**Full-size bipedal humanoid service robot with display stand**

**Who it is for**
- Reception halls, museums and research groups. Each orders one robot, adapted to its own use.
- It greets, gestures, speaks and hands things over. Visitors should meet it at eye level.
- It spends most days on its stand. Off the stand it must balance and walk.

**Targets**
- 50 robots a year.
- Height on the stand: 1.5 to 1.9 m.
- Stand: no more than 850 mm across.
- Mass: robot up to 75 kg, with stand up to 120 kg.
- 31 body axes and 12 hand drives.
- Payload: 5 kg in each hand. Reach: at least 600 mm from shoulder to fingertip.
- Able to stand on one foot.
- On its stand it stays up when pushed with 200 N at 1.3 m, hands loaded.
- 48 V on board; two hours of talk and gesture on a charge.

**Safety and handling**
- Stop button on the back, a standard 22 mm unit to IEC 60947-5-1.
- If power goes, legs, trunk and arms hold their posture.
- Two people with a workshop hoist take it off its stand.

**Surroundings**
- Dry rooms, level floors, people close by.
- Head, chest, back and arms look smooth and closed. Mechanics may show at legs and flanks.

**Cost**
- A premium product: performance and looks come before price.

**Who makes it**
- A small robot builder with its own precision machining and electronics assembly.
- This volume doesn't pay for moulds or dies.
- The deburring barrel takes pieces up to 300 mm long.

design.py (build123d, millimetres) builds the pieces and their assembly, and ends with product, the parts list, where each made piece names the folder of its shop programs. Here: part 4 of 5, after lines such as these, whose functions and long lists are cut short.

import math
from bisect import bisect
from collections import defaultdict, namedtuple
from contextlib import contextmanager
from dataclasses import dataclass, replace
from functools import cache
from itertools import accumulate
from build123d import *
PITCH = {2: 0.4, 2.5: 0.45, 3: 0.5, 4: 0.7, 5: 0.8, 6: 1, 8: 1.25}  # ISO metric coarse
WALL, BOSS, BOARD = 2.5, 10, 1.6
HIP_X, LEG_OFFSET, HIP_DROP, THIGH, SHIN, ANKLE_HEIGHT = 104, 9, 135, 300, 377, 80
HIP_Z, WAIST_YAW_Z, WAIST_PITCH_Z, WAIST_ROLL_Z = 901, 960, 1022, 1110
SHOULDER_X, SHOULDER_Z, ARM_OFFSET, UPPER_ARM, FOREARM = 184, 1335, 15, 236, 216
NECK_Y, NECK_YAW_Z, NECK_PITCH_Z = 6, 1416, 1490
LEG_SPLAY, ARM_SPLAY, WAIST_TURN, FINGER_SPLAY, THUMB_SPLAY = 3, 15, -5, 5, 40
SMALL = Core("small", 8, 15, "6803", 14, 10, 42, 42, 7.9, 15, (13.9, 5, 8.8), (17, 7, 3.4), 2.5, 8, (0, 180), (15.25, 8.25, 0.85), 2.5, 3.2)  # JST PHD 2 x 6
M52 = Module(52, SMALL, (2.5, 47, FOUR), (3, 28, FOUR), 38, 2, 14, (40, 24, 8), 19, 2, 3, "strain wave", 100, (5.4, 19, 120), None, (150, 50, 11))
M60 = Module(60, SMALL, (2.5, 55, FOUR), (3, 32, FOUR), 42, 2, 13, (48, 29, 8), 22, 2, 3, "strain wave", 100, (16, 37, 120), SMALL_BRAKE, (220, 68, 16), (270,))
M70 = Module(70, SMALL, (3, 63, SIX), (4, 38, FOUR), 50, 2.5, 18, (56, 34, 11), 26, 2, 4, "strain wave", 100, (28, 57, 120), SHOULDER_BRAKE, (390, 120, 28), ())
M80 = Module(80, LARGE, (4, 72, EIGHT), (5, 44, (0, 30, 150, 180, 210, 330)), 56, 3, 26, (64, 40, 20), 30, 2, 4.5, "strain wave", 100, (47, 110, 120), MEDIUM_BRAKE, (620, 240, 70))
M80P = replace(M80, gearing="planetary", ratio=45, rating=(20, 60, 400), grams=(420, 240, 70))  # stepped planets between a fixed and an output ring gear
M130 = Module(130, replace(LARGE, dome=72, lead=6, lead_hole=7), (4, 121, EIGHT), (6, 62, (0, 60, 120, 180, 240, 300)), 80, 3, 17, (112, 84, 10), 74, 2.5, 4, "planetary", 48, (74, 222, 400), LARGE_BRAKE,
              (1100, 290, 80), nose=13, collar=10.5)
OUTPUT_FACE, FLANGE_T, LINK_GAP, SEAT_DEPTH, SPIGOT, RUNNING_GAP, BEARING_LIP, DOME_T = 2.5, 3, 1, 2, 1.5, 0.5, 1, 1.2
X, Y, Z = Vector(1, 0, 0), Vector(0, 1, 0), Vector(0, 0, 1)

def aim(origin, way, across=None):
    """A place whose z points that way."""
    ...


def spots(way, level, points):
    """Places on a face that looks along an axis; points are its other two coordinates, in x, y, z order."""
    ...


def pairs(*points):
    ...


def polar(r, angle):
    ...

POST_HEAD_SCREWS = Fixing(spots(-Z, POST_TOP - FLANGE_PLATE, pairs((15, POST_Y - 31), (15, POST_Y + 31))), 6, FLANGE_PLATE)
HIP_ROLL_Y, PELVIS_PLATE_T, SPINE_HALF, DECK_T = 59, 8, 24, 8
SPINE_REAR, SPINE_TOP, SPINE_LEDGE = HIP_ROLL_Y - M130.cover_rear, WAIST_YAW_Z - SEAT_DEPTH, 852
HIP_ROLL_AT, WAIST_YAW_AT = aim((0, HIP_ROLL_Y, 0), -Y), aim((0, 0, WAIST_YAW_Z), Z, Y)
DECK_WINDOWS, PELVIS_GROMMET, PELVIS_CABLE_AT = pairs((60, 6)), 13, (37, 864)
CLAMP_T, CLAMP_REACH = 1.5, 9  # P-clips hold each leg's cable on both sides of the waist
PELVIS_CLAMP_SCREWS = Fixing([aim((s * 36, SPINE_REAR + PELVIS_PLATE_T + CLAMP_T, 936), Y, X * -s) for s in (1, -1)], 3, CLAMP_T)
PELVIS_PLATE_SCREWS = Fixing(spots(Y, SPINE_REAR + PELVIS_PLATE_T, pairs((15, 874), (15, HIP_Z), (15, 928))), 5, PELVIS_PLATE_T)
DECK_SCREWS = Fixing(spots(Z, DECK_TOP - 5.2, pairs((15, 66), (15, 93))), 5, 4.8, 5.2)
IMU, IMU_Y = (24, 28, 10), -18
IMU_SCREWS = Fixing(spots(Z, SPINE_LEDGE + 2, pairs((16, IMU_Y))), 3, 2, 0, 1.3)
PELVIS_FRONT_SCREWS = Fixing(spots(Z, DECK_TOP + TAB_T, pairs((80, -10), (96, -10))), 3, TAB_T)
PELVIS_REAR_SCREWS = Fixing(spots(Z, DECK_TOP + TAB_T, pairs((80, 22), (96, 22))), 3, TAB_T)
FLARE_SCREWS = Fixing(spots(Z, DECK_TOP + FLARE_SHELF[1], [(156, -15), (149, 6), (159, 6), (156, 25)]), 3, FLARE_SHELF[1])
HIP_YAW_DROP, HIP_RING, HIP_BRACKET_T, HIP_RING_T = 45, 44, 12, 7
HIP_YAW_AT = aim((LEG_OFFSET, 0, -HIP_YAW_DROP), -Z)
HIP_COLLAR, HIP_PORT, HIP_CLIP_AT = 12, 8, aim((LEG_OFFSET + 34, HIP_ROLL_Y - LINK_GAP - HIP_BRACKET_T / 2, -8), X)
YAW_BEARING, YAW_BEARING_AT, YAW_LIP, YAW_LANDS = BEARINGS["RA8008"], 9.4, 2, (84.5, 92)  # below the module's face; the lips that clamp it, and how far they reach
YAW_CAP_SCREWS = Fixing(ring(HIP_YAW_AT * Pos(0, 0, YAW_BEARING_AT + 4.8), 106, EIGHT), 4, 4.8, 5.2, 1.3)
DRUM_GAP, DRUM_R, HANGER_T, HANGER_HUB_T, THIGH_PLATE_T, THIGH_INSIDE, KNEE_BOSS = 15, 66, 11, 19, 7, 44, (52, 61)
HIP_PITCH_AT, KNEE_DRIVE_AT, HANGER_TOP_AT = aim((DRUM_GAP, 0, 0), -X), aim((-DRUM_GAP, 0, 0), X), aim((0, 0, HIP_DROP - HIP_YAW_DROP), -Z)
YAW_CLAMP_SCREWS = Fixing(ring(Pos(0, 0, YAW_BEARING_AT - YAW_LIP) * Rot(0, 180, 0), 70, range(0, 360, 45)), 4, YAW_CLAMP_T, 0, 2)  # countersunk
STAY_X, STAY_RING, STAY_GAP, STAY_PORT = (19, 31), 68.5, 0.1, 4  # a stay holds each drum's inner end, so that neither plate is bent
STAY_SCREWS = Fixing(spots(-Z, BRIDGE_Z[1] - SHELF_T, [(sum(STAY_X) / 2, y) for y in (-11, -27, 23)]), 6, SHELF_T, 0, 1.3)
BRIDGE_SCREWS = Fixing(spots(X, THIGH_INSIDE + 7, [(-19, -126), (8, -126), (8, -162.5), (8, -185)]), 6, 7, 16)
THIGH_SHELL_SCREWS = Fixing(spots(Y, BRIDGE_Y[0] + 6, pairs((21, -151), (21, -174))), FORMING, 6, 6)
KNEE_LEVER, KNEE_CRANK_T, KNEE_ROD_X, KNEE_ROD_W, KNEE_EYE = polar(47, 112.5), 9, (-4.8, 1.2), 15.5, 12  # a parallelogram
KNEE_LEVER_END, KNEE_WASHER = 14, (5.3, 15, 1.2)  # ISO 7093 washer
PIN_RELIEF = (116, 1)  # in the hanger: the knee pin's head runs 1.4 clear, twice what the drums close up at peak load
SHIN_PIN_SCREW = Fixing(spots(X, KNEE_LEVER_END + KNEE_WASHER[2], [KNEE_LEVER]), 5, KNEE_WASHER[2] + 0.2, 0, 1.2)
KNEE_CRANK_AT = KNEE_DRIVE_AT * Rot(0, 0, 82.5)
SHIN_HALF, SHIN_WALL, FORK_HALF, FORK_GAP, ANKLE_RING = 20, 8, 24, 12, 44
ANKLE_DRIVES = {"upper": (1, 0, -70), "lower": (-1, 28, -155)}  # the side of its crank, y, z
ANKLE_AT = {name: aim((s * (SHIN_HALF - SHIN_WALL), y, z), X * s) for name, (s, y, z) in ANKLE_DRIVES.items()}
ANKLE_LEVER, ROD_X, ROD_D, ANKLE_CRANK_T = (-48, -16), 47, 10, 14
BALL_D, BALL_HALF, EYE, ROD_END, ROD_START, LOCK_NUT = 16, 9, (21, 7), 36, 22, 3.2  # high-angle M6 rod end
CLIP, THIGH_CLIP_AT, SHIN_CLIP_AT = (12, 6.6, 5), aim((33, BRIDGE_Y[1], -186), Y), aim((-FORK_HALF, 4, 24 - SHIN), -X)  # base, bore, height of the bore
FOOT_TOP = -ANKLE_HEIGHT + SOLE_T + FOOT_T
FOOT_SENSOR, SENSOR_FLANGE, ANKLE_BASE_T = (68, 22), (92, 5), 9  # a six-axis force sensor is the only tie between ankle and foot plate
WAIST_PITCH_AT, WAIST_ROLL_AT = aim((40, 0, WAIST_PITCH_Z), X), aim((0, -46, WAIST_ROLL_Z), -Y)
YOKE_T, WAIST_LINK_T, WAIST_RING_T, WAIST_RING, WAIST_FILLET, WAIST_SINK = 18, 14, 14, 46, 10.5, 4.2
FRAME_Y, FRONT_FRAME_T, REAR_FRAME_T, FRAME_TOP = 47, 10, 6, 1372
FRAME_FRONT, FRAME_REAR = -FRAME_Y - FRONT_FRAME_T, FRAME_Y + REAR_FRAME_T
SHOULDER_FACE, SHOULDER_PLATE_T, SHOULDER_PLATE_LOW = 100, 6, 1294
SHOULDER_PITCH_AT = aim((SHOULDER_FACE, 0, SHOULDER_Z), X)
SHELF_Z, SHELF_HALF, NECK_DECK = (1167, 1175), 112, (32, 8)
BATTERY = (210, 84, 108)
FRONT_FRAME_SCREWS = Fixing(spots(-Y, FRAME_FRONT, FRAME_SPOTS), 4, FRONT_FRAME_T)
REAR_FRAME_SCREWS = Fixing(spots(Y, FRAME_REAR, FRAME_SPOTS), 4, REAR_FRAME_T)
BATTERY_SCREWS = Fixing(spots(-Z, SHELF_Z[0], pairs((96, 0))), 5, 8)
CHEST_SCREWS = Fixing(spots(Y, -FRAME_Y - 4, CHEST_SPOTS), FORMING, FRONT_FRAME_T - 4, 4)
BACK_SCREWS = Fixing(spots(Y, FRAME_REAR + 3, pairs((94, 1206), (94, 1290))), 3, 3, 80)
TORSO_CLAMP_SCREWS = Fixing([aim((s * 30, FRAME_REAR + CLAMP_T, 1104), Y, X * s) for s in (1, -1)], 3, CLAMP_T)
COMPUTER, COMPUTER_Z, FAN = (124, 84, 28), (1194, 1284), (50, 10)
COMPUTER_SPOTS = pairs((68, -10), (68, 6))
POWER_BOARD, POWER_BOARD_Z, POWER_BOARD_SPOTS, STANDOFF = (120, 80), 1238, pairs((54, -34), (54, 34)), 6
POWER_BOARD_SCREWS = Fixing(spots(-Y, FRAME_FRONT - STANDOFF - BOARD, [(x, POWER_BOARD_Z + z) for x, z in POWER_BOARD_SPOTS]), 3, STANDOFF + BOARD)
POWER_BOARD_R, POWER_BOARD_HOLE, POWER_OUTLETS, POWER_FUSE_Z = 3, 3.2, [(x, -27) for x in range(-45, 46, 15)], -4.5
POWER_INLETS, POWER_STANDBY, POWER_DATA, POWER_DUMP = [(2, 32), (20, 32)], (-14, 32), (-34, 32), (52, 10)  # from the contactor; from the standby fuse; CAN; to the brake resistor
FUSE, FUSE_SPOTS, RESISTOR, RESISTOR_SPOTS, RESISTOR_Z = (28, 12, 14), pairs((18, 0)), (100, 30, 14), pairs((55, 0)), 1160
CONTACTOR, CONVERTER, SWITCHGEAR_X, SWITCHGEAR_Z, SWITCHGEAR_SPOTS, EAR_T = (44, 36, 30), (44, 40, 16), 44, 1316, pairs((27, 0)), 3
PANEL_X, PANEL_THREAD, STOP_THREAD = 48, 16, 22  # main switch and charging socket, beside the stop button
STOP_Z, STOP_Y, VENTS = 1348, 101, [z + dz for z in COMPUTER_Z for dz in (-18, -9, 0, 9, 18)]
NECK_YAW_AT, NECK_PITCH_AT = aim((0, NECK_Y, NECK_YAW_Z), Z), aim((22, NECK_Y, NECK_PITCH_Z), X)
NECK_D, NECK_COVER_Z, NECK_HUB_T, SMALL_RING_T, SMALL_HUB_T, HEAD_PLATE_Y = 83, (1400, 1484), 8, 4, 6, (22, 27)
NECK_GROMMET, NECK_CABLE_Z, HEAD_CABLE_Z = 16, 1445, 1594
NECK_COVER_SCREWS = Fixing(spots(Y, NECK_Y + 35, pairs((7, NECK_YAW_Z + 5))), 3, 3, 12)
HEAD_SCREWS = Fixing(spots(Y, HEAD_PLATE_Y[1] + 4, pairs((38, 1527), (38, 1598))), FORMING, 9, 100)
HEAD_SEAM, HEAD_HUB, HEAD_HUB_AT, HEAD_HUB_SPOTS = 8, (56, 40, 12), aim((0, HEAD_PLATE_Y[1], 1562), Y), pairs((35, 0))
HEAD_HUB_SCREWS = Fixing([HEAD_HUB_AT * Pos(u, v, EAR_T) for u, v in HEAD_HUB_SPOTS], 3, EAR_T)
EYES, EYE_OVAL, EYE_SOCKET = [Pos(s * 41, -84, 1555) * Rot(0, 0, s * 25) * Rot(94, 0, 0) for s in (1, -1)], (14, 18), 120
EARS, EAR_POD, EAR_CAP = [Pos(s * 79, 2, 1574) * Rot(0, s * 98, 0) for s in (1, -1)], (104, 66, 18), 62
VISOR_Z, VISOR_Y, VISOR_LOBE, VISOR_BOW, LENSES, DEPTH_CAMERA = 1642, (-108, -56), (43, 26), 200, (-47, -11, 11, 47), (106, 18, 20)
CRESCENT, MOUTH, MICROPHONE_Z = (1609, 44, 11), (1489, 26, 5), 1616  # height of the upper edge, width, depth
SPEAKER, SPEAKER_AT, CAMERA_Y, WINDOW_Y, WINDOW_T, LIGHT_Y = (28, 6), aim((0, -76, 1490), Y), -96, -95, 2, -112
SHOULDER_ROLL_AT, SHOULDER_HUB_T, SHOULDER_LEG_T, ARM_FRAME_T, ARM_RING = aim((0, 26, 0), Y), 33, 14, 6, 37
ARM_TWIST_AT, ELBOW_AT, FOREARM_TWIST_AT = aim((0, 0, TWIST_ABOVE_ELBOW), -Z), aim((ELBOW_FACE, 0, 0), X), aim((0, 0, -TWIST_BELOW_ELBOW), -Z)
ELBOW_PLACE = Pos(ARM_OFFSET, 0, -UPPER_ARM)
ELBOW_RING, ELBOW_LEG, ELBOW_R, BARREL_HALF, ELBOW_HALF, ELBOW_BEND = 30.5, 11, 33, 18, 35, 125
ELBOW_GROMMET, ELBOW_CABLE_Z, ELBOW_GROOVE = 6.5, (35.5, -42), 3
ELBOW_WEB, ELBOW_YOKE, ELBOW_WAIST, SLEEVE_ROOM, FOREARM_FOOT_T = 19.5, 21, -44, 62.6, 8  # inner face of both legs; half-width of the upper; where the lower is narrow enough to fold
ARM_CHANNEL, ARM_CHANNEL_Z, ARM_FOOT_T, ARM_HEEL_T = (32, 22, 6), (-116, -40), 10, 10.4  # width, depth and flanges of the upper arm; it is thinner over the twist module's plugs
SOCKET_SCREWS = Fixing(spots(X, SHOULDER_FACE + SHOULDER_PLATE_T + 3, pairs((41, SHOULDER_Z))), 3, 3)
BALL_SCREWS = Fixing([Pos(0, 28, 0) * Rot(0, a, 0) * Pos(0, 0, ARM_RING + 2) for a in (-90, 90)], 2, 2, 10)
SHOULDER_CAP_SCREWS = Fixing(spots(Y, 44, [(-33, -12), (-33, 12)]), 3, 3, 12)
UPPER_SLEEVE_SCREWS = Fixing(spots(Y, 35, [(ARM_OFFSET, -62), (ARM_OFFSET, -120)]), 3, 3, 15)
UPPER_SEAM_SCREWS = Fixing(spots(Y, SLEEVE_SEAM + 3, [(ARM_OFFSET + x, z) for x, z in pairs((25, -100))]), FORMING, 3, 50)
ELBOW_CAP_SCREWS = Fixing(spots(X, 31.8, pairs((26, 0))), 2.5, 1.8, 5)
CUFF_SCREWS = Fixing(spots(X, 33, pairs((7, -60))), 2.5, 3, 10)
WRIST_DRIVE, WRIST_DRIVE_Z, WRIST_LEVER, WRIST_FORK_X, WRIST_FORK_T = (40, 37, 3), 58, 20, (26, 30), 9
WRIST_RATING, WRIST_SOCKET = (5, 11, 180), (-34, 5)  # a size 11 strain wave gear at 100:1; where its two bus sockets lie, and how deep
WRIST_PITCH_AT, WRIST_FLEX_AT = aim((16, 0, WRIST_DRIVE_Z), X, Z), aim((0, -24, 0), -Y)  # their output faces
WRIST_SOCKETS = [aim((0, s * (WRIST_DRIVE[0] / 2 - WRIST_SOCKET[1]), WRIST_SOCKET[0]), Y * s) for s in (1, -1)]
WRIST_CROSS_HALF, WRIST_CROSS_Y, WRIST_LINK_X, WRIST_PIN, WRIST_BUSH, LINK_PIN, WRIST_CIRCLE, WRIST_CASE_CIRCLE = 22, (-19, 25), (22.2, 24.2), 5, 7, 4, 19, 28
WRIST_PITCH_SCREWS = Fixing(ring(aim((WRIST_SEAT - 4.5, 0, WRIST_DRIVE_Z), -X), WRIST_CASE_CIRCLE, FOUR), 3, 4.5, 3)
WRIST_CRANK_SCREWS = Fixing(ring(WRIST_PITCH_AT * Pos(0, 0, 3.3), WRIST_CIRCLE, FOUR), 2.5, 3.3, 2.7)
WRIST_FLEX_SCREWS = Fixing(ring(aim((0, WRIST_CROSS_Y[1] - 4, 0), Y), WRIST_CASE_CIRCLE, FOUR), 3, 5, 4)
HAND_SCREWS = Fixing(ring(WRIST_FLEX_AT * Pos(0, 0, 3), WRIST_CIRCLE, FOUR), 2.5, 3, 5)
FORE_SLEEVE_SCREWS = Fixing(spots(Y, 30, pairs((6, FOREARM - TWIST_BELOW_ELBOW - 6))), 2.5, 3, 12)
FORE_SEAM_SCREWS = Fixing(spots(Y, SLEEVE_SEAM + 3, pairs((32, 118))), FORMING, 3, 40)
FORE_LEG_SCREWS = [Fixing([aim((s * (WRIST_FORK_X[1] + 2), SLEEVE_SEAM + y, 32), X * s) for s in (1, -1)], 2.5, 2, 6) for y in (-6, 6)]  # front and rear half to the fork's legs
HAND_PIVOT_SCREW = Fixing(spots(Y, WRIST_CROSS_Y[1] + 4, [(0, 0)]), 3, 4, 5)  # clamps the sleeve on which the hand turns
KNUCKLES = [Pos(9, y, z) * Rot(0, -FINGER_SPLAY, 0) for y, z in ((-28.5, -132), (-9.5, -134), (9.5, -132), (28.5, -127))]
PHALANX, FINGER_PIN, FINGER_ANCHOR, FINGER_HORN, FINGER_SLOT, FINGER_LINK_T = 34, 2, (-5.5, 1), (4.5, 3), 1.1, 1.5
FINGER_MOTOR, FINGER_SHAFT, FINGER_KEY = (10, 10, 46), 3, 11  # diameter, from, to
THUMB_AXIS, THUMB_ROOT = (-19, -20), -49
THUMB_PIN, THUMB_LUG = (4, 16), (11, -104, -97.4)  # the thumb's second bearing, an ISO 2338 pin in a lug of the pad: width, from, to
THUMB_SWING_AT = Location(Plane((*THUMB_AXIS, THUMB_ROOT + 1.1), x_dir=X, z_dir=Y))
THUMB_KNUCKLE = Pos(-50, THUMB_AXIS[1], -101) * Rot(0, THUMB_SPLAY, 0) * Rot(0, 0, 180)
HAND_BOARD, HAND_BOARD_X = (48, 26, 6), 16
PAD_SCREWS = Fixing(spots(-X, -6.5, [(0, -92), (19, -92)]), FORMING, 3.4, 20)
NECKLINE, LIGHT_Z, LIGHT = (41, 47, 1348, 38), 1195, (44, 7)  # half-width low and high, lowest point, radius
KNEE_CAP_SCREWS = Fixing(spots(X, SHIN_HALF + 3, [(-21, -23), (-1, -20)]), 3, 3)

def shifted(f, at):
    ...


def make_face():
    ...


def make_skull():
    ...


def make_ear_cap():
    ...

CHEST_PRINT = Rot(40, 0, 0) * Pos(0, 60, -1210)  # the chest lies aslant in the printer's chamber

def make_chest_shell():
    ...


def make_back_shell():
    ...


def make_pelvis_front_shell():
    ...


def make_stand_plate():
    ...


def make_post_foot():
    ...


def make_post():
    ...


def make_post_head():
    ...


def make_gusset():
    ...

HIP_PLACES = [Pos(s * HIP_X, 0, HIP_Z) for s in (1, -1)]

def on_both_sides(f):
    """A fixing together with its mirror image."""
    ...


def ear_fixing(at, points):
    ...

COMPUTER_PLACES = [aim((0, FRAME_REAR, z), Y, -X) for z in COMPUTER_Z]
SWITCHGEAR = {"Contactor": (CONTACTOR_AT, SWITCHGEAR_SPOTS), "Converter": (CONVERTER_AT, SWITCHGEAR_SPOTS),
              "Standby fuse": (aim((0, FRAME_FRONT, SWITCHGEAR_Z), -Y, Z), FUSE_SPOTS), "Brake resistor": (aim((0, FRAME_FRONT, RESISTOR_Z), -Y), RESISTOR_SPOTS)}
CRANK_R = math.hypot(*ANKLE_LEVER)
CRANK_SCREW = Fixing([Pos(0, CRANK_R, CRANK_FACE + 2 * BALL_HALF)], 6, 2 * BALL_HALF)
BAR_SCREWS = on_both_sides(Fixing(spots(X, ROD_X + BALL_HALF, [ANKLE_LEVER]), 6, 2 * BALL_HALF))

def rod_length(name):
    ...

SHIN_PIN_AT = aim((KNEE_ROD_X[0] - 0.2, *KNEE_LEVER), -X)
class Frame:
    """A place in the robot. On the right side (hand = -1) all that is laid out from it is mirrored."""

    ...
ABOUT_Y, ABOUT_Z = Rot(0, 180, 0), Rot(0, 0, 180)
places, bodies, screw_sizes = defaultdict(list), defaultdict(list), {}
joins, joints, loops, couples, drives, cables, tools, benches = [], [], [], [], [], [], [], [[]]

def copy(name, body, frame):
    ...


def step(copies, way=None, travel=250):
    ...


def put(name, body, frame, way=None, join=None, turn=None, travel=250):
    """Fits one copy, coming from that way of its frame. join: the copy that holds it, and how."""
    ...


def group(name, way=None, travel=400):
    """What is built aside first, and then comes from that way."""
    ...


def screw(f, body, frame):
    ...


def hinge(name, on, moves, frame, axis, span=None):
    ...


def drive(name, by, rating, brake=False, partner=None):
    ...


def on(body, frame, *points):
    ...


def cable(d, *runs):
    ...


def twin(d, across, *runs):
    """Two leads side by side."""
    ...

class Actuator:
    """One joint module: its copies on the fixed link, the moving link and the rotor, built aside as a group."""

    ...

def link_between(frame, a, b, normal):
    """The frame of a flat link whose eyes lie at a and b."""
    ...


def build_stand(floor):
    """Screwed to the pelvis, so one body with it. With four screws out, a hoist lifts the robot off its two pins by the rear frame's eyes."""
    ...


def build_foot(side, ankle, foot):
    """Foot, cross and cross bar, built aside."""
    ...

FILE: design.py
def build_shin(side, knee, hand):
    shin, cross, foot_body = f"{side} shin", f"{side} ankle cross", f"{side} foot"
    ankle = knee * Pos(0, 0, -SHIN)
    foot = ankle * Rot(0, hand * LEG_SPLAY, 0)
    hinge(f"{side} ankle pitch", shin, cross, ankle, X, (-50, 30))  # toe up, toe down
    hinge(f"{side} ankle roll", cross, foot_body, ankle, Y * hand, (-25 - LEG_SPLAY, 25 - LEG_SPLAY))  # with the foot level; the controller gives less toward the ends of the pitch
    bone = put("Shin", shin, knee)
    put("Knee axle", shin, knee * aim((0, 0, 0), X), Z, (bone, "press"))
    put("Knee spacer", shin, knee * aim((-SHIN_HALF, 0, 0), -X), Z)
    for s in (1, -1):
        put("Ankle bush", shin, ankle * aim((s * FORK_GAP, 0, 0), X * s), Z, (bone, "press"))
    with group(foot_body, ankle.way(-Z)):
        block = build_foot(side, ankle, foot)
    for s in (1, -1):
        put("Pitch pin", cross, ankle * aim((s * (FORK_HALF + 0.2), 0, 0), X * s), Z, (block, "press"))
    units = []
    for (name, (s, y, z)), axes in zip(ANKLE_DRIVES.items(), (("pitch", "roll"), ("roll", "pitch"))):
        crank, rod, case = f"{side} {name} crank", f"{side} {name} rod", knee * ANKLE_AT[name]
        low_at = Pos(0, 0, -SHIN) * Rot(0, hand * LEG_SPLAY, 0) * aim((s * ROD_X, *ANKLE_LEVER), X)
        low, axle_end = low_at.position, Vector(s * ROD_X, y, z)
        reach = low - axle_end
        opening = math.acos((CRANK_R ** 2 + reach.length ** 2 - rod_length(name) ** 2) / (2 * CRANK_R * math.hypot(reach.Y, reach.Z)))
        throw = Vector(0, *polar(CRANK_R, math.degrees(math.atan2(reach.Z, reach.Y) - opening)))
        top, output = axle_end + throw, knee * aim(ANKLE_AT[name].position, X * s, throw.cross(X * s))
        units.append(unit := Actuator(M80P, crank, shin, crank, case, output, None, s, case.way(-Z), *(f"{side} ankle {a}" for a in axes), lined=False))
        unit.bolt_front(SHIN_WALL)
        put("Ankle crank", crank, output, Z)
        unit.bolt_output(ANKLE_CRANK_T)
        with group(rod, knee.way(X * s)):
            put(f"{name.title()} ankle rod", rod, knee * aim(low, top - low))
            for end, other, carrier, ball in ((top, low, crank, aim(top, X)), (low, top, foot_body, low_at)):
                eye = knee * aim(end, other - end)
                with group(f"{rod} end on {carrier}", eye.way(-Z), 60):
                    step([copy("Rod end", rod, eye), copy("Rod end ball", carrier, knee * ball)])
                    put("Lock nut", rod, eye * Pos(0, 0, ROD_START - LOCK_NUT), Z, travel=40)
        screw(CRANK_SCREW, crank, output)
        joints.append({"name": rod, "type": "ball", "on": crank, "moves": rod, "at": knee.point(*top), "axis": knee.way(X)})
        loops.append({"type": "ball", "between": [rod, foot_body], "at": knee.point(*low), "axis": knee.way(X)})
    screw(BAR_SCREWS, foot_body, foot)
    put("Cable clip", shin, knee * SHIN_CLIP_AT, Z, (bone, "glue"), travel=40)
    put("Knee cap", shin, knee, -Y)
    screw(on_both_sides(KNEE_CAP_SCREWS), shin, knee)
    return bone, units, foot


def build_leg(side, hip, hand, yaw):
    """All from the hanger down is the same on both sides."""
    hanger, thigh, shin, crank, rod = (f"{side} {n}" for n in ("hanger", "thigh", "shin", "knee crank", "knee rod"))
    knee = hip * Pos(0, 0, -THIGH)
    pin = aim((KNEE_ROD_X[1] + 0.2, *KNEE_LEVER), X)
    with group(hanger, hip.way(-Z), 120):
        put("Hip hanger", hanger, hip)
        top = hip * HANGER_TOP_AT
        seat = top * Pos(0, 0, YAW_BEARING_AT)
        step([copy("Outer ring RA8008", yaw.fixed, seat), copy("Inner ring RA8008", hanger, seat)], hip.way(Z), 60)
        put("Yaw bearing clamp", hanger, top, -Z, travel=60)
        step([copy("Yaw clamp screw", hanger, top * spot) for spot in YAW_CLAMP_SCREWS.spots], hip.way(Z), 30)
        put("Yaw shim", hanger, top * Pos(0, 0, OUTPUT_FACE), -Z, travel=60)
    yaw.bolt_output(HANGER_HUB_T)
    put("Yaw bearing cap", yaw.fixed, top, Z, travel=200)
    screw(shifted(YAW_CAP_SCREWS, HIP_YAW_AT.inverse()), yaw.fixed, top)
    pitch = Actuator(M130, f"{side} hip pitch", thigh, hanger, hip * HIP_PITCH_AT, hip * HIP_PITCH_AT, (-90, 90), way=hip.way(X), lined=False)
    joints[-2].update(on=hanger, moves=thigh)  # the case rides on the thigh
    couples[-1]["ratio"] *= -1
    pitch.bolt_output(HANGER_T - PIN_RELIEF[1])
    hinge(f"{side} knee", thigh, shin, knee, X, (0, 135))
    with group(f"{side} lower leg", hip.way(-Y)):
        bone, ankles, foot = build_shin(side, knee, hand)
        with group(f"{side} knee drive", hip.way(-X)):
            bend = Actuator(M130, crank, thigh, crank, hip * KNEE_DRIVE_AT, hip * KNEE_CRANK_AT, lined=False)
            drives[-1]["joint"] = f"{side} knee"  # through the rod, whose pull the controller keeps to 4.7 kN: full peak at half bend, 85 N m at the ends
            web = put("Knee crank", crank, hip, X)
            bend.bolt_output(KNEE_CRANK_T)
            with group(rod, hip.way(X)):
                bar = put("Knee rod", rod, hip)
                for end in (hip, knee):
                    put("Knee bush", rod, end * aim((KNEE_ROD_X[0], *KNEE_LEVER), X), Z, (bar, "press"))
            put("Knee pin", crank, hip * pin, Z, (web, "press"))  # over a gauge strip in the gap between crank and reducer case, so no force crosses the reducer's bearing
        put("Shin pin", shin, knee * SHIN_PIN_AT, Z, (bone, "press"))
        put("Shin pin washer", shin, knee * aim((KNEE_LEVER_END, *KNEE_LEVER), X), Z)
        screw(SHIN_PIN_SCREW, shin, knee)
    hinge(rod, crank, rod, hip * pin, Z)
    loops.append({"between": [rod, shin], "at": (knee * pin).point(), "axis": hip.way(X)})
    for name, unit, s in (("Thigh plate", pitch, 1), ("Opposite thigh plate", bend, -1)):
        put("Drum stay", thigh, hip * Pos((s - 1) * sum(STAY_X) / 2, 0, 0), X * s, (unit.reducer, "glue"))
        with group(f"{side} {name.lower()}", hip.way(X * s)):
            plate, seat = put(name, thigh, hip), knee * aim((s * THIGH_INSIDE, 0, 0), X * s)
            outer, _ = step([copy("Outer ring 6203", thigh, seat), copy("Inner ring 6203", shin, seat)], seat.way(-Z), 60)
        joins.append([outer, plate, "press"])
        unit.bolt_rear(THIGH_PLATE_T, 4)
        put("Knee axle cap", shin, knee * aim((0, 0, 0), X * s), Z, travel=40)
        put("Knee axle screw", shin, knee * aim((s * KNEE_BOSS[1], 0, 0), X * s), Z, travel=40)
    bridge = put("Thigh bridge", thigh, hip, Y)
    for spot in STAY_SCREWS.spots:
        screw(on_both_sides(STAY_SCREWS._replace(spots=[spot])), thigh, hip)
        aside(hip, -Z, Y * math.copysign(1, spot.position.Y), 25)
    screw(on_both_sides(BRIDGE_SCREWS), thigh, hip)
    put("Cable clip", thigh, hip * THIGH_CLIP_AT, Z, (bridge, "glue"))
    put("Thigh shell", thigh, hip, -Y)
    screw(THIGH_SHELL_SCREWS, thigh, hip)
    return pitch, bend, ankles, knee, foot


def aside(frame, first, then, lift=12):
    """The last step leaves its pilot by a short move, and then goes another way."""
    benches[-1][-1] = {"put": benches[-1][-1]["put"], "path": [frame.way(first * lift), frame.way(then * 400)]}


def build_hip(side, socket, roll):
    bracket, hanger = f"{side} hip", f"{side} hanger"
    leg = socket * Rot(0, -LEG_SPLAY, 0)
    hip = (leg * Pos(LEG_OFFSET, 0, -HIP_DROP)).alike()
    put(f"{side.title()} hip bracket", bracket, leg, -Y)
    roll.bolt_output(HIP_BRACKET_T)
    yaw = Actuator(M80, f"{side} hip yaw", bracket, hanger, leg * HIP_YAW_AT, leg * HIP_YAW_AT, (-40, 40), -1, leg.way(Z), lined=False)
    yaw.bolt_front(HIP_RING_T)
    wire_leg(side, socket, leg, hip, roll, yaw, *build_leg(side, hip, socket.hand, yaw))


def build_digit(name, hand_body, frame, holder, way, tip, span):
    """A finger or thumb on its gear motor, built aside and bonded into its holder."""
    with group(name, way, 150):
        case, shaft = step([copy("Finger drive", hand_body, frame), copy("Finger drive shaft", name, frame)])
        hinge(name, hand_body, name, frame, Y, span)
        drive(name, [case, shaft], (0.5, 1.2, 120))  # no brake: the worm locks itself
        if tip == "Phalanx":
            link, end, middle = name + " link", name + " tip", frame * Pos(0, 0, -PHALANX)
            anchor, horn = (FINGER_ANCHOR[0], -FINGER_LINK_T / 2, FINGER_ANCHOR[1]), (FINGER_HORN[0], -FINGER_LINK_T / 2, FINGER_HORN[1] - PHALANX)
            root = put(tip, name, frame, Y, (shaft, "glue"), travel=40)
            with group(end, frame.way(-X), 40):
                nail = put("Fingertip", end, middle)
                put("Finger link", link, link_between(frame, anchor, horn, Y), -X, travel=40)
                put("Short finger pin", end, frame * aim((horn[0], -4, horn[2]), Y), -Z, (nail, "press"), travel=40)
            put("Short finger pin", hand_body, frame * aim((anchor[0], -7.1, anchor[2]), Y), -Z, (case, "press"), travel=40)
            put("Long finger pin", name, middle * aim((0, -8, 0), Y), Z, (root, "press"), travel=40)
            hinge(end, name, end, middle, Y)
            hinge(link, hand_body, link, frame * Pos(anchor), Y)
            loops.append({"between": [link, end], "at": frame.point(*horn), "axis": frame.way(Y)})
        else:
            put(tip, name, frame, Y, (shaft, "glue"), travel=40)
    joins.append([case, holder, "glue"])


def build_hand(side, wrist):
    hand, base = f"{side} hand", f"{side} thumb base"
    palm = put(f"{side.title()} palm", hand, wrist)
    for spot in HAND_SCREWS.spots:
        put("Palm sleeve", hand, wrist * spot * Pos(0, 0, -HAND_SCREWS.grip), Z, (palm, "glue"), travel=30)
    put("Hand controller", hand, wrist * aim((HAND_BOARD_X, 0, -73), -X), Z, (palm, "glue"))
    for finger, knuckle in zip(("index", "middle", "ring", "little"), KNUCKLES):
        build_digit(f"{side} {finger}", hand, (wrist * knuckle).alike(ABOUT_Z), palm, (wrist * knuckle).way(-X), "Phalanx", (0, 75))
    cushion = put(f"{side.title()} palm pad", hand, wrist, -X)
    screw(PAD_SCREWS, hand, wrist)
    with group(base, wrist.way(-X), 150):
        swing = (wrist * THUMB_SWING_AT).alike()
        case, shaft = step([copy("Finger drive", hand, swing), copy("Finger drive shaft", base, swing)])
        root = put(f"{side.title()} thumb base", base, wrist, -Z, (shaft, "glue"))
        hinge(base, hand, base, wrist * Pos(*THUMB_AXIS, THUMB_ROOT), Z, (0, 70))
        build_digit(f"{side} thumb", base, (wrist * THUMB_KNUCKLE).alike(ABOUT_Z), root, (wrist * THUMB_KNUCKLE).way(-Z), "Thumb tip", (0, 60))
    joins.append([case, palm, "glue"])
    put("Thumb pin", hand, wrist * Pos(*THUMB_AXIS, THUMB_LUG[1]), -Z, (cushion, "press"), travel=120)
    drive(base, [case, shaft], (0.5, 1.2, 120))
    tools.append({"on": palm, "at": wrist.point(-10, 0, -80), "payload_kg": 5})


def fit_shell(name, body, frame, to_frame, seam):
    """The rear half is screwed to the frame, and the front half to the rear one."""
    put(f"{name} rear", body, frame, Y, travel=80)
    screw(to_frame, body, frame)
    put(f"{name} front", body, frame, -Y, travel=80)
    screw(seam, body, frame)


def plug_in(body, frame, actuator):
    for at in WRIST_SOCKETS:
        put("Wrist plug", body, frame * at, Z, (actuator, "press"), travel=12)


def build_wrist(side, wrist, twist):
    forearm, cross, crank, link, hand = (f"{side} {n}" for n in ("forearm", "wrist cross", "wrist crank", "wrist link", "hand"))
    upper, flex = wrist * Pos(0, 0, WRIST_DRIVE_Z), wrist * WRIST_FLEX_AT
    fork = put(f"{side.title()} wrist fork", forearm, wrist, -Z)
    twist.bolt_output(WRIST_FORK_T)
    pin = aim((WRIST_LINK_X[1] + 0.2, WRIST_LEVER, 0), X)
    with group(crank, wrist.way(Y)):
        by = step([copy("Wrist actuator", forearm, wrist * WRIST_PITCH_AT), copy("Wrist actuator output", crank, wrist * WRIST_PITCH_AT)])
        web = put("Wrist crank", crank, wrist, X, turn=Pos(0, 0, 2 * WRIST_DRIVE_Z) * ABOUT_Y)
        screw(WRIST_CRANK_SCREWS, crank, wrist)
        put("Wrist link", link, (wrist * aim((WRIST_LINK_X[0], WRIST_LEVER, 0), X, Z)).alike(ABOUT_Z), Z)
        put("Wrist link pin", crank, upper * pin, Z, (web, "press"))
    screw(WRIST_PITCH_SCREWS, forearm, wrist)
    plug_in(forearm, wrist * WRIST_PITCH_AT, by[0])
    with group(cross, wrist.way(-Z)):
        block = put("Wrist cross", cross, wrist, turn=ABOUT_Y)
        flexor = step([copy("Wrist actuator", cross, flex), copy("Wrist actuator output", hand, flex)], flex.way(Z))
        screw(WRIST_FLEX_SCREWS, cross, wrist)
        plug_in(cross, flex, flexor[0])
    put("Wrist link pin", cross, wrist * pin, Z, (block, "press"), travel=40)
    for ear in (wrist, wrist * ABOUT_Z):
        put("Wrist bush", forearm, ear * aim((WRIST_FORK_X[0], 0, 0), X), Z, (fork, "press"), travel=40)
        put("Wrist pivot", cross, ear * aim((WRIST_FORK_X[1] + 0.1, 0, 0), -X), -Z, (block, "press"), travel=40)  # captive between actuator and ear
        put("Wrist ear", forearm, ear, X, (fork, "glue"), ABOUT_Z, 40)
    hinge(f"{side} wrist pitch", forearm, cross, wrist, X, (-40, 40))
    hinge(f"{side} wrist flex", cross, hand, wrist, Y, (-40, 40))
    with group(hand, wrist.way(-Z)):
        build_hand(side, wrist)
    screw(HAND_SCREWS, hand, wrist)
    put("Hand pivot sleeve", cross, wrist * aim((0, WRIST_CROSS_Y[1], 0), Y), Z, travel=40)
    screw(HAND_PIVOT_SCREW, cross, wrist)
    fit_shell("Forearm", forearm, wrist, FORE_SLEEVE_SCREWS, FORE_SEAM_SCREWS)
    for f in FORE_LEG_SCREWS:
        screw(f, forearm, wrist)
    hinge(crank, forearm, crank, upper, X)
    hinge(link, crank, link, upper * pin, Z)
    loops.append({"between": [link, cross], "at": (wrist * pin).point(), "axis": wrist.way(X)})
    drive(f"{side} wrist pitch", by, WRIST_RATING, True)
    drive(f"{side} wrist flex", flexor, WRIST_RATING, True)


def build_arm(side, torso, pitch):
    shoulder, upper, joint, cuff, forearm = (f"{side} {n}" for n in ("shoulder", "upper arm", "elbow", "cuff", "forearm"))
    centre = torso * Pos(SHOULDER_X, 0, SHOULDER_Z)
    arm = centre * Rot(0, -ARM_SPLAY, 0)
    elbow = arm * ELBOW_PLACE
    wrist = elbow * Pos(0, 0, -FOREARM)
    put("Shoulder bracket", shoulder, centre, X, turn=ABOUT_Y)
    pitch.bolt_output(SHOULDER_HUB_T)
    with group(f"{side} arm", centre.way(-Y)):
        put(f"{side.title()} upper arm frame", upper, arm)
        turn = Actuator(M60, f"{side} arm twist", upper, joint, elbow * ARM_TWIST_AT, elbow * ARM_TWIST_AT, (-90, 90), -1, elbow.way(-Z))
        turn.bolt_rear(ARM_FOOT_T)
        roll = Actuator(M70, f"{side} shoulder roll", upper, shoulder, arm * SHOULDER_ROLL_AT, centre * SHOULDER_ROLL_AT, (-10 - ARM_SPLAY, 130 - ARM_SPLAY), -1, arm.way(-Y))
        joints[-2].update(on=shoulder, moves=upper)  # the case rides on the arm
        couples[-1]["ratio"] *= -1
        roll.bolt_front(ARM_FRAME_T)
        put(f"{side.title()} shoulder cover", upper, arm, -Y)
        screw(BALL_SCREWS, upper, arm)
        bracket = put("Elbow bracket", joint, elbow, -Z, turn=ABOUT_Z)
        put("Elbow grommet", joint, elbow * aim((-ELBOW_WEB, 0, ELBOW_CABLE_Z[0]), X), Z, (bracket, "glue"), travel=70)
        turn.bolt_output(NECK_HUB_T)
        bend = Actuator(M60, f"{side} elbow", joint, cuff, elbow * ELBOW_AT, elbow * ELBOW_AT, (0, ELBOW_BEND), -1, elbow.way(X))
        bend.bolt_rear(SMALL_HUB_T, 2.7)
        put("Elbow barrel", joint, elbow, X, (bend.reducer, "glue"))
        put("Elbow cap", joint, elbow * ABOUT_Y, X, turn=ABOUT_Z)
        screw(ELBOW_CAP_SCREWS, joint, elbow * ABOUT_Y)
        with group(f"{side} forearm bracket", elbow.way(X)):
            bracket = put("Forearm bracket", cuff, elbow, turn=ABOUT_Z)
            put("Elbow grommet", cuff, elbow * aim((ELBOW_WEB, 0, ELBOW_CABLE_Z[1]), -X), Z, (bracket, "glue"), travel=70)
            twist = Actuator(M52, f"{side} forearm twist", cuff, forearm, elbow * FOREARM_TWIST_AT, elbow * FOREARM_TWIST_AT, (-90, 90), -1, elbow.way(-Z))
            twist.bolt_rear(FOREARM_FOOT_T)
        bend.bolt_output(SMALL_HUB_T)
        put("Elbow cap", cuff, elbow, X, turn=ABOUT_Z)
        screw(ELBOW_CAP_SCREWS, cuff, elbow)
        put("Front elbow cuff", cuff, elbow, -Y)
        put("Rear elbow cuff", cuff, elbow, Y)
        screw(CUFF_SCREWS, cuff, elbow)
        build_wrist(side, wrist, twist)
        fit_shell(f"{side.title()} upper arm", upper, arm, UPPER_SLEEVE_SCREWS, UPPER_SEAM_SCREWS)
    aside(centre, -Y, X, 14)
    roll.bolt_output(SHOULDER_LEG_T)
    put("Shoulder cap", shoulder, centre, Y, turn=ABOUT_Y)
    screw(SHOULDER_CAP_SCREWS, shoulder, centre)
    wire_arm(side, torso, centre, arm, elbow, wrist, pitch, roll, turn, bend, twist)


def build_head(torso, yaw):
    bracket = put("Neck bracket", "neck", torso, Z)
    put("Neck grommet", "neck", torso * aim((NECK_PITCH_AT.position.X + M52.cover_rear, NECK_Y, NECK_CABLE_Z), X), Z, (bracket, "glue"), travel=40)
    yaw.bolt_output(NECK_HUB_T)
    nod = Actuator(M52, "neck pitch", "neck", "head", torso * NECK_PITCH_AT, torso * NECK_PITCH_AT, (-10, 25), way=torso.way(X))
    nod.bolt_rear(SMALL_RING_T + 1)
    put("Neck cover", "neck", torso, Z)
    screw(NECK_COVER_SCREWS, "neck", torso)
    frame = put("Head frame", "head", torso, Z)
    aside(torso, X, Z, 4.7)
    put("Neck grommet", "head", torso * aim((0, HEAD_PLATE_Y[1], HEAD_CABLE_Z), Y), Z, (frame, "glue"), travel=40)
    nod.bolt_output(SMALL_HUB_T)
    put("Head controller", "head", torso * HEAD_HUB_AT, Z)
    screw(HEAD_HUB_SCREWS, "head", torso)
    with group("face", torso.way(-Y)):
        face = put("Face", "head", torso)
        for eye in EYES:
            put("Eye lens", "head", torso * eye, Z, (face, "glue"))
            put("Eye display", "head", torso * eye * Pos(0, 0, -5) * ABOUT_Y, Z, (face, "glue"))
        window = put("Camera window", "head", torso * aim((0, WINDOW_Y, CRESCENT[0]), -Y), Z, (face, "glue"))
        put("Face camera", "head", torso * aim((0, WINDOW_Y, CRESCENT[0] - 5), Y), Z, (window, "glue"))
        put("Speaker", "head", torso * SPEAKER_AT, Z, (face, "glue"))
        with group("forehead bar", torso.way(-Y)):
            bar = put("Forehead bar", "head", torso, join=(face, "glue"))
            put("Depth camera", "head", torso, Y, (bar, "glue"))
        for name, ear, way in zip(("Left", "Right"), EARS, (X, -X)):
            put(f"{name} temple cover", "head", torso, way, (face, "glue"))
            put("Ear cap", "head", torso * ear, Z, (put("Ear pod", "head", torso * ear, Z, (face, "glue")), "glue"))
    put("Skull", "head", torso, Y)
    screw(HEAD_SCREWS, "head", torso)
    return nod


def fit_clamps(f, body, frame):
    step([copy("Cable clamp", body, frame * spot) for spot in f.spots], (frame * f.spots[0]).way(Z), 40)
    screw(f, body, frame)


def build_torso(torso, roll):
    sides = {"left": torso, "right": Frame(torso.place, -1)}
    put("Front frame", "torso", torso, -Y)
    roll.bolt_output(FRONT_FRAME_T)
    put("Battery shelf", "torso", torso, Y)
    shoulders = {}
    for side, half in sides.items():
        with group(f"{side} shoulder plate", torso.way(Y)):
            put("Shoulder plate", "torso", half, turn=ABOUT_Z)
            at = half * SHOULDER_PITCH_AT
            shoulders[side] = Actuator(M70, f"{side} shoulder pitch", "torso", f"{side} shoulder", at, at, (-60, 170), -1, half.way(-X))
            shoulders[side].bolt_front(SHOULDER_PLATE_T)
            put("Shoulder socket", "torso", half, X, turn=ABOUT_Z)
            screw(SOCKET_SCREWS, "torso", half)
    with group("neck deck", torso.way(Y)):
        put("Neck deck", "torso", torso)
        yaw = Actuator(M52, "neck yaw", "torso", "neck", torso * NECK_YAW_AT, torso * NECK_YAW_AT, (-90, 90), way=torso.way(Z))
        yaw.bolt_rear(NECK_DECK[1], 3)
    screw(FRONT_FRAME_SCREWS, "torso", torso)
    put("Rear frame", "torso", torso, Y)
    screw(REAR_FRAME_SCREWS, "torso", torso)
    fit_clamps(TORSO_CLAMP_SCREWS, "torso", torso)
    step([copy("Board spacer", "torso", torso * spot * Pos(0, 0, -STANDOFF - BOARD)) for spot in POWER_BOARD_SCREWS.spots], torso.way(-Y))
    put("Power board", "torso", torso * aim((0, FRAME_FRONT - STANDOFF, POWER_BOARD_Z), -Y), Z)
    screw(POWER_BOARD_SCREWS, "torso", torso)
    for name, (at, ears) in SWITCHGEAR.items():
        put(name, "torso", torso * at, Z)
        screw(ear_fixing(at, ears), "torso", torso)
    nod = build_head(torso, yaw)
    with group("chest", torso.way(-Y)):
        chest = put("Chest shell", "torso", torso * CHEST_PRINT.inverse())
        put("Collar", "torso", torso, -Y, (chest, "glue"))
        put("Light guide", "torso", torso, -Y, (chest, "glue"))
        put("Status lamp", "torso", torso * aim((0, LIGHT_Y, LIGHT_Z), Y), Z, (chest, "glue"))
    screw(CHEST_SCREWS, "torso", torso)
    put("Battery", "torso", torso, X, travel=400)
    for half in sides.values():
        screw(BATTERY_SCREWS._replace(spots=BATTERY_SCREWS.spots[:1]), "torso", half)
        aside(half, -Z, X, 18)
    for at in COMPUTER_PLACES:
        put("Computer", "torso", torso * at, Z)
        screw(ear_fixing(at, COMPUTER_SPOTS), "torso", torso)
    with group("back", torso.way(Y)):
        put("Back shell", "torso", torso)
        put("Stop button", "torso", torso * aim((0, STOP_Y, STOP_Z), Y), Z)
        put("Stop button nut", "torso", torso * aim((0, STOP_Y, STOP_Z), Y), -Z)
        for name, at in zip(("Main switch", "Charging socket"), spots(Y, STOP_Y, pairs((PANEL_X, STOP_Z)))):
            put(name, "torso", torso * at, Z)
            put("Panel nut", "torso", torso * at, -Z)
    screw(BACK_SCREWS, "torso", torso)
    for side, half in sides.items():
        build_arm(side, half, shoulders[side])
    return yaw, nod

def build_robot():
    floor, torso = Frame(), Frame(Rot(0, 0, WAIST_TURN))
    sides = {"left": floor, "right": Frame(hand=-1)}
    build_stand(floor)
    put("Pelvis spine", "pelvis", floor, Z)
    screw(POST_HEAD_SCREWS, "pelvis", floor)
    put("Inertial unit", "pelvis", floor * Pos(0, IMU_Y, SPINE_LEDGE), Z)
    screw(IMU_SCREWS, "pelvis", floor)
    plate = put("Pelvis plate", "pelvis", floor, Y)
    for at in spots(Y, SPINE_REAR + PELVIS_PLATE_T, pairs(PELVIS_CABLE_AT)):
        put("Pelvis grommet", "pelvis", floor * at, Z, (plate, "glue"), travel=40)
    screw(PELVIS_PLATE_SCREWS, "pelvis", floor)
    fit_clamps(PELVIS_CLAMP_SCREWS, "pelvis", floor)
    hips = []
    for side, half in sides.items():
        socket = half * HIP_PLACES[0]
        with group(f"{side} leg", [0, -1, 0], 600):
            hips.append(Actuator(M130, f"{side} hip roll", "pelvis", f"{side} hip", socket * HIP_ROLL_AT, socket * Rot(0, -LEG_SPLAY, 0) * HIP_ROLL_AT, (-10 - LEG_SPLAY, 30 - LEG_SPLAY), lined=False))
            build_hip(side, socket, hips[-1])
        hips[-1].bolt_rear(PELVIS_PLATE_T, 4.2)
    with group("pelvis deck", [0, 0, 1]):
        put("Pelvis deck", "pelvis", floor)
        yaw = Actuator(M80, "waist yaw", "pelvis", "waist yoke", floor * WAIST_YAW_AT, torso * WAIST_YAW_AT, (-60 - WAIST_TURN, 60 - WAIST_TURN), way=[0, 0, -1])
        yaw.bolt_front(DECK_T)
    screw(DECK_SCREWS, "pelvis", floor)
    put("Waist yoke", "waist yoke", torso, Z)
    yaw.bolt_output(YOKE_T)
    pitch = Actuator(M80, "waist pitch", "waist yoke", "waist link", torso * WAIST_PITCH_AT, torso * WAIST_PITCH_AT, (-10, 35), way=torso.way(X))
    pitch.bolt_rear(WAIST_RING_T, WAIST_SINK)
    put("Waist link", "waist link", torso, X)
    pitch.bolt_output(WAIST_LINK_T)
    roll = Actuator(M80, "waist roll", "waist link", "torso", torso * WAIST_ROLL_AT, torso * WAIST_ROLL_AT, (-15, 15), way=torso.way(-Y))
    roll.bolt_rear(WAIST_RING_T, WAIST_SINK)
    for side, half in sides.items():
        put(f"{side.title()} hip flare", "pelvis", half, X - Y)
        screw(FLARE_SCREWS, "pelvis", half)
    for name, f, way in (("Pelvis front shell", PELVIS_FRONT_SCREWS, -Y), ("Pelvis rear shell", PELVIS_REAR_SCREWS, Y)):
        put(name, "pelvis", floor, way)
        screw(f, "pelvis", floor)
    wire_trunk(floor, torso, hips, yaw, pitch, roll, *build_torso(torso, roll))


# ================================================================ harness; only the loops at hips and knees show
LEG_CABLE, WAIST_CABLE, ARM_CABLE, FLAT_CABLE, CORD, WIRE, PHASE_WIRE, LEAD = 6.5, 5, 3.8, 1.9, 3, 2.5, 2.8, 1  # flat: the arm's twelve cores in two layers


def clipped(at, x=0):
    """The way down through a cable clip."""
    return sorted((tuple((at * Pos(x, y, CLIP[2])).position) for y in (-8, 0, 8)), key=lambda p: -p[2])


def clamped(f):
    """The way down through the first P-clip of a pair."""
    return clipped(f.spots[0] * Pos(0, 0, -CLAMP_T), CLAMP_REACH)


def wrist_plug(at, way):
    """A lead's way out of the wrist actuator's plug that faces that way."""
    socket = max((at * s for s in WRIST_SOCKETS), key=lambda s: s.z_axis.direction.dot(way))
    return [tuple((socket * Pos(0, 0, SMALL.plug[2] + rise)).position) for rise in (0, 0.5)]


def board_plug(torso, place):
    """From a plug on the power board."""
    x, z = place
    return on("torso", torso.alike(), (x, FRAME_FRONT - STANDOFF - 3, POWER_BOARD_Z + z), (x, -84, POWER_BOARD_Z + z))


def outlet(torso, k):
    return board_plug(torso, POWER_OUTLETS[k])


def wire_leg(side, socket, leg, hip, roll, yaw, pitch, bend, ankles, knee, foot):
    bracket, hanger, thigh, shin, sole = (f"{side} {n}" for n in ("hip", "hanger", "thigh", "shin", "foot"))
    (upper, lower), (outer, inner), drums = ankles, (pitch, bend)[::leg.hand], Frame(hip.place, leg.hand)
    x, z = PELVIS_CABLE_AT[0] - HIP_X, PELVIS_CABLE_AT[1] - HIP_Z
    cable(LEG_CABLE, roll.plug(socket, -Z), on("pelvis", socket, (-10, 145, -28), (-45, 141, -40), (x, SPINE_REAR + PELVIS_PLATE_T, z), (x, SPINE_REAR, z), (-69, 68, -29), (-72, 45, 13)),
          on(bracket, leg, (-39, 42, 50), (2, 24, 45)), yaw.plug(leg, Y)[::-1])
    cable(LEG_CABLE, yaw.plug(leg, -Y), on(bracket, leg, (11, -19, 46), (32, 14, 44), (46, 42, 26), *clipped(HIP_CLIP_AT), (56, 50, -31)),
          on(hanger, drums, (65, 46, 95), (80, 45, 68), (79, 48, 22)), on(thigh, drums, (85, 25, 1), (87, 1, 19)), outer.plug(hip, Z)[::-1])
    cable(LEG_CABLE, outer.plug(hip, -Z), on(thigh, drums, (87, 1, -29), (79, 10, -76), (62, 12, -92), (0, 11, -89), (-63, 19, -90), (-82, 12, -68), (-91, 8, 21)), inner.plug(hip, Z)[::-1])
    down = [(-87, -2, -29), (-83, -2, -83), (-61, 0, -101), (-42, 21, -107), (-31, 41, -122), (6, 34, -148)] if inner is bend else [(88, -2, -28), (83, -3, -84), (62, 1, -102), (42, 23, -107), (37, 39, -124), (33, 30, -156)]
    cable(LEG_CABLE, inner.plug(hip, -Z), on(thigh, hip, *down, *clipped(THIGH_CLIP_AT), (34, 36, -228), (51, 43, -246), (62, 32, -266)),
          on(shin, knee, (68, 26, -4), (79, 24, -48), (92, 28, -124)), lower.plug(knee, Z)[::-1])
    cable(LEG_CABLE, lower.plug(knee, -Z), on(shin, knee, (91, 37, -176), (77, 79, -158), (20, 78, -141), (-30, 65, -111), (-80, 50, -104), (-91, 10, -96)), upper.plug(knee, -Z)[::-1])
    cable(WIRE, upper.plug(knee, Z), on(shin, knee, (-84, 10, -48), (-68, 44, -66), (-26, 72, -116), (-8, 75.5, -165), (-8, 50.5, -207), (-8, 26, -255.5), (-25, 19.5, -315), *clipped(SHIN_CLIP_AT)),
          on(sole, foot, (-36, 20, 2), (-34, 46, -4), (-16, 60, -30), (-3, 48, FOOT_TOP + 15), (0, FOOT_SENSOR[0] / 2, FOOT_TOP + 14)))


def wire_arm(side, torso, centre, arm, elbow, wrist, pitch, roll, turn, bend, twist):
    shoulder, upper, joint, cuff, forearm, cross, hand = (f"{side} {n}" for n in ("shoulder", "upper arm", "elbow", "cuff", "forearm", "wrist cross", "hand"))
    cable(ARM_CABLE, outlet(torso, -1 if torso.hand > 0 else 0), on("torso", torso, (40, -98, 1230), (8, -94, 1290), (7, -76, 1340), (12, -52, 1349), (22, -14, 1350), (31, -2, 1350)), pitch.plug(torso, Z)[::-1])
    cable(ARM_CABLE, pitch.onward(torso, -Z, 8), on(shoulder, centre, (-66, -1, 0), (-56.5, 6, 0), (-56, 21, 0), (-55, 40.5, 0), (-51, 44, 0), (-30, 43.5, 0), (-6.5, 44, 0), (-2, 39, 0)),
          roll.through()[::-1], on(upper, arm, (0, -39.5, 8)), roll.plug(arm, Z)[::-1])
    cable(ARM_CABLE, roll.plug(arm, -Z), on(upper, arm, (3, -39.5, -22), (10, -34, -42), (ARM_OFFSET, -20, -90)), turn.plug(arm, -Y)[::-1])
    cable(FLAT_CABLE, turn.onward(arm, Y, 8), on(joint, elbow, (-2, 0, 41), (-10, 0, 36.4), (-19, 0, 36), (-24, 0, 35.8), (-27.6, 0, 34), (-29.4, 0, 30), (-32.3, 0, 20), (-31.2, 0, 16)), bend.plug(elbow, Z)[::-1])
    cable(FLAT_CABLE, bend.onward(elbow, -Z, 4.4), on(cuff, elbow, (28.5, 0, -2), (30.5, 0, -6), (30, 0, -22), (29, 0, -36), (27.5, 0, -40.5), (23, 0, -42.5), (18, 0, -42), (8, 4.5, -50), (0.5, 13, -63)), twist.plug(elbow, Y)[::-1])
    cable(ARM_CABLE, twist.onward(elbow, -Y, 7), on(forearm, wrist, (1, -3, 83), (0, -13, 79), (-9.5, -29, 75), (-19, -27.5, 63), *wrist_plug(WRIST_PITCH_AT, -Y)[::-1]))
    cable(ARM_CABLE, on(forearm, wrist, *wrist_plug(WRIST_PITCH_AT, Y), (-12, 30, 64.5), (-3, 32.5, 69), (7, 31, 67.5), (13, 26.5, 60), (13, 21, 51), (10, 16, 42)),
          on(cross, wrist, (4, 11, 31), *wrist_plug(WRIST_FLEX_AT, Z)[::-1]))
    cable(ARM_CABLE, on(cross, wrist, *wrist_plug(WRIST_FLEX_AT, -Z), (-5.5, 10, -26), (-14, -14, -25.5)), on(hand, wrist, (0.5, -16, -25), (7, -4, -30), (3, 0.5, -55), (HAND_BOARD_X - HAND_BOARD[2], 0, -64)))
    for knuckle in KNUCKLES:
        y = knuckle.position.Y
        twin(LEAD, Y, on(hand, wrist, (HAND_BOARD_X - HAND_BOARD[2], 0.7 * y, -70), (5, 0.8 * y, -75)), on(hand, wrist * knuckle, (0, -0.1 * y, FINGER_MOTOR[2])))
    twin(LEAD, Y, on(hand, wrist, (HAND_BOARD_X - HAND_BOARD[2], 4, -64), (4, 2, -56), (2, 2, -48), (-14, 2, -48)))
    loop = [(7, -14, -74), (3, -13, -78), (-2, -14, -77), (-4, -17, -70)]  # slack for the thumb's swing, in the controller's room
    twin(LEAD, Y, on(hand, wrist, (HAND_BOARD_X - HAND_BOARD[2], -14, -68), *loop), on(f"{side} thumb base", wrist, (-9, -20, -65), (-20, -20, -65)))


def wire_trunk(floor, torso, hips, yaw, pitch, roll, neck, nod):
    for hip, s in zip(hips, (1, -1)):  # the legs' cables pass behind the waist in slack loops, so that each of its bores holds only the waist's own
        cable(LEG_CABLE, outlet(torso, 3 + s),
              on("torso", Frame(torso.place, s), (25, -108, 1196), (53, -97, 1160), (74, -56, 1140), (81, -1, 1144), (81, 53, 1148), (51, 64, 1141), *clamped(TORSO_CLAMP_SCREWS), (42, 60, 1070), (56, 56, 1036)),
              on("pelvis", Frame(hand=s), (100, 43, 1019), (118, 60, 995), (77, 101, 982), (33, 119, 968), *clamped(PELVIS_CLAMP_SCREWS), (36, 121, 905), (61, 132, 891), (94, 146, 914)), hip.plug(floor, Z)[::-1])
    cable(WAIST_CABLE, outlet(torso, 3), on("torso", torso, (0, -101, 1190), (0, -90, 1127), (0, -62, WAIST_ROLL_Z)), roll.through()[::-1], on("waist link", torso, (6, 63, 1104), (9, 75, 1126), (2, 52, 1139)), roll.plug(torso, Z)[::-1])
    cable(WAIST_CABLE, roll.plug(torso, -Z), on("waist link", torso, (1, 58, 1079), (8, 60, 1046), (47, 49, 1034), (79, 29, 1023), (70, 4, WAIST_PITCH_Z)), pitch.through()[::-1],
          on("waist yoke", torso, (-68, 0, 1016), (-81, 0, 1035), (-60, 0, 1050)), pitch.plug(torso, Z)[::-1])
    cable(WAIST_CABLE, pitch.plug(torso, -Z), on("waist yoke", torso, (-71, 6, 998), (-66, 55, 991), (-19, 70, 983), (1, 40, 977), (-1, 15, 981), (0, 3, 973)), yaw.through()[::-1],
          on("pelvis", floor, (2, 6, 865), (-10, 9, 856), (-23, 3, 864)), yaw.plug(floor, -X)[::-1])
    cable(WIRE, yaw.plug(floor, X), on("pelvis", floor, (18, -8, 869), (4, IMU_Y, SPINE_LEDGE + IMU[2])))
    cable(CORD, outlet(torso, 5), on("torso", torso, (24, -100, 1232), (0, -98, 1290), (0, -76, 1342), (0, -52, 1349), (0, -18, 1353)), neck.plug(torso, -Y)[::-1])
    cable(CORD, neck.onward(torso, Y, 9), on("neck", torso, (-3, NECK_Y, 1434), (-26, NECK_Y - 1, NECK_CABLE_Z - 2), (-33, NECK_Y, 1454), (-33, NECK_Y, 1470)), nod.plug(torso, -Z)[::-1])
    rear, hub = FRAME_REAR + 14, HEAD_PLATE_Y[1] + 6
    cable(CORD, on("torso", torso, (24, rear, COMPUTER_Z[1] + COMPUTER[1] / 2), (22, 58, 1340), (8, 24, 1346)), neck.through(2),
          on("neck", torso, (0, NECK_Y + 3, 1436), (-26, NECK_Y + 3, NECK_CABLE_Z), (-35, NECK_Y + 4, 1460), (-35, NECK_Y + 2, 1484)), nod.through(),
          on("head", torso, (34, NECK_Y + 3, 1492), (37, 26, 1504), (20, hub, 1524), (14, hub, 1542)))
    front = [(0, hub, 1582), (0, hub - 2, 1592), (0, 18, HEAD_CABLE_Z)]
    for end in ([(0, -40, 1630), (0, CAMERA_Y + DEPTH_CAMERA[2], VISOR_Z)], [(0, -50, 1602), (0, WINDOW_Y + 12, CRESCENT[0] - 5)],
                *([(e.position.X / 2, -30, 1575), tuple((e * Pos(0, 0, -8)).position)] for e in EYES)):
        cable(WIRE, on("head", torso, *front, *end))
    for s in (1, -1):  # the speaker's two leads
        cable(LEAD, on("head", torso, (10 * s, hub, 1582), (4 * s, hub - 2, 1592), (3 * s, 18, HEAD_CABLE_Z), (4 * s, -30, 1560), (8 * s, -56, 1500), (8 * s, -70, 1490)))
    low, lugs = SWITCHGEAR_Z - CONTACTOR[1] / 2, FRAME_FRONT - 9
    cable(8, on("torso", torso, (24, 10, SHELF_Z[1] + BATTERY[2]), (24, -10, 1320), (28, -46, 1348), (38, -66, 1349), (SWITCHGEAR_X, -74, low + CONTACTOR[1])))
    for k, (x, z) in enumerate(POWER_INLETS):
        cable(6, on("torso", torso, (SWITCHGEAR_X - 4 + 8 * k, -78, low), (x + 26, -94, 1284), (x + 8, -98, 1272)), board_plug(torso, (x, z))[::-1])
    cable(CORD, on("torso", torso, (SWITCHGEAR_X - CONTACTOR[0] / 2, lugs, SWITCHGEAR_Z + 10), (FUSE[1] / 2, lugs, SWITCHGEAR_Z + 10)))
    cable(CORD, on("torso", torso, (0, FRAME_FRONT - FUSE[2], SWITCHGEAR_Z - 10), (-5, -84, 1302), (-14, -94, 1284)), board_plug(torso, POWER_STANDBY)[::-1])
    for s in (1, -1):  # the brake resistor's two leads
        cable(WIRE, board_plug(torso, (POWER_DUMP[0], POWER_DUMP[1] - 2.5 * s)),
              on("torso", torso, (58, -96 + 2 * s, 1232), (58, -84 + 4 * s, 1192), *([] if s > 0 else [(0, -68, 1183), (-48, -67, 1182)]), (s * 59, lugs - 1, 1176), (s * RESISTOR[0] / 2, lugs, RESISTOR_Z + 9)))
    for s in (1, -1):  # main switch and charging socket, to the pack
        cable(CORD, on("torso", torso, (s * PANEL_X, STOP_Y - 28, STOP_Z), (s * 46, 60, 1340), (s * 36, 42, 1310), (s * 34, 30, SHELF_Z[1] + BATTERY[2])))
    cable(CORD, outlet(torso, 1), on("torso", torso, (-30, -92, 1226), (-50, -88, 1276), (-SWITCHGEAR_X, -66, SWITCHGEAR_Z - CONVERTER[1] / 2)))
    top = [(-SWITCHGEAR_X, -66, SWITCHGEAR_Z + CONVERTER[1] / 2), (-36, -62, 1347), (-26, -44, 1347), (-20, 0, 1312)]
    cable(CORD, on("torso", torso, *top, (-20, FRAME_REAR, 1310)))
    cable(CORD, on("torso", torso, (COMPUTER[0] / 2, rear, COMPUTER_Z[1] - 28), (76, rear, sum(COMPUTER_Z) / 2), (COMPUTER[0] / 2, rear, COMPUTER_Z[0] + 28)))
    cable(WIRE, on("torso", torso, (-10, FRAME_REAR, 1310), (-12, 0, 1316), (-14, -46, 1346), (-12, -70, 1340), (-24, -90, 1290)), board_plug(torso, POWER_DATA)[::-1])
    cable(WIRE, on("torso", torso, *top, (-10, 50, 1340), (-4, STOP_Y - 34, STOP_Z)))
    cable(WIRE, on("torso", torso, (0, STOP_Y - 28, STOP_Z - 10), (0, STOP_Y - 32, COMPUTER_Z[1] + COMPUTER[1] / 2)))
    cable(WIRE, on("torso", torso, (4, STOP_Y - 34, STOP_Z), (10, 44, 1338), (14, 0, 1326), (18, -46, 1344), (26, -64, 1343), (30, -70, low + CONTACTOR[1])))
    cable(WIRE, on("torso", torso, (-SWITCHGEAR_X - 12, -66, SWITCHGEAR_Z - CONVERTER[1] / 2), (-58, -92, 1270), (-24, -106, 1216), (0, LIGHT_Y + 3, LIGHT_Z + 15)))


# ================================================================ materials and bought parts
WHITE, BLACK, RUBBER = ("PA12", "white paint"), ("PA12", "black paint"), ("rubber NR", "grey rubber")
CLEAR_RESIN, BLUE_RESIN, SMOKED_ACRYLIC, PCB = ("resin", "clear blue"), ("resin", "#1f7bff plastic"), ("acrylic", "clear black"), ("FR4", "green plastic")
DARK_ALLOY, BRIGHT_ALLOY = ("aluminium 6061-T6", "black anodised"), ("aluminium 6061-T6", "anodised aluminium")
DARK_7075, BRIGHT_7075, RUBBER_PART = ("aluminium 7075-T6", DARK_ALLOY[1]), ("aluminium 7075-T6", BRIGHT_ALLOY[1]), ("rubber", "black rubber")
DARK_STEEL, STAINLESS, STAND = ("alloy steel 42CrMo4", "blackened steel"), ("stainless steel 304", "stainless steel"), ("mild steel S235", "black paint")
STEEL_PART, DARK_PART, COPPER_PART, BRONZE_PART, CASED = ("steel", "steel"), ("steel", "blackened steel"), ("copper", "copper"), ("bronze", "bronze"), ("ABS", "dark grey plastic")
LINER = ("PTFE", "white plastic")


def made(folder, kind):
    return {"folder": folder, "material": kind[0], "finish": kind[1]}


def bought(name, grams, kind, threads=()):
    return {"bought": name, "grams": grams, "material": kind[0], "finish": kind[1], **({"threads": threads} if threads else {})}


def thread(m, start, end, male=False):
    return {"male": male, "d": m, "pitch": PITCH.get(m, 1), "from": list(start), "to": list(end)}  # panel fittings have a fine pitch of 1


def ring_threads(m, circle, angles, start, end):
    return [thread(m, (*polar(circle / 2, a), start), (*polar(circle / 2, a), end)) for a in angles]


def case_threads(m):
    return ring_threads(*m.mount, 0, -m.reducer_length)


def output_threads(m):
    return ring_threads(*m.output, OUTPUT_FACE - FLANGE_T, m.hub_rear + 0.3)


def from_the_root(reached=("pelvis",)):
    """The joints, each after the one that carries it."""
    level = [j for j in joints if j["on"] in reached]
    return level and level + from_the_root([j["moves"] for j in level])


def grip(side, closed):
    return {**{f"{side} {finger}": 60 * closed for finger in ("index", "middle", "ring", "little")}, f"{side} thumb base": 50 * closed, f"{side} thumb": 30 * closed}


def stride(side, other, lift):
    return {f"{side} hip pitch": 50 * lift, f"{side} knee": 72 * lift, f"{side} ankle pitch": -22 * lift, f"{other} shoulder pitch": 35 * lift, f"{other} elbow": 50 * lift, f"{side} shoulder pitch": -25 * lift}


def greet(up):
    return {"right shoulder roll": 60 * up, "right arm twist": 80 * up, "right elbow": 85 * up, "right forearm twist": -60 * up, "right wrist pitch": 20 * up, "neck yaw": -25 * up, "waist roll": 4 * up,
            "left hip roll": 12 * up, "left hip yaw": 15 * up, "left ankle roll": 10 * up}


def hand_over(out):
    return {"waist yaw": -12 * out, "waist pitch": 6 * out, "neck pitch": 18 * out, "left shoulder pitch": 45 * out, "left elbow": 55 * out, "left wrist flex": 15 * out, **grip("left", out)}


if __name__ == "__main__":
    build_robot()
    assembly = Compound(children=[
        *[at * make_stand_plate() for at in places["Stand plate"]],  # Stand plate
        *[at * make_post_foot() for at in places["Post foot"]],  # Post foot
        *[at * make_post() for at in places["Post"]],  # Post
        *[at * make_gusset() for at in places["Gusset"]],  # Gusset
        *[at * make_post_head() for at in places["Post head"]],  # Post head
        *[at * make_face() for at in places["Face"]],  # Face
        *[at * make_skull() for at in places["Skull"]],  # Skull
        *[at * make_ear_cap() for at in places["Ear cap"]],  # Ear cap
        *[at * make_chest_shell() for at in places["Chest shell"]],  # Chest shell
        *[at * make_back_shell() for at in places["Back shell"]],  # Back shell
        *[at * make_pelvis_front_shell() for at in places["Pelvis front shell"]],  # Pelvis front shell
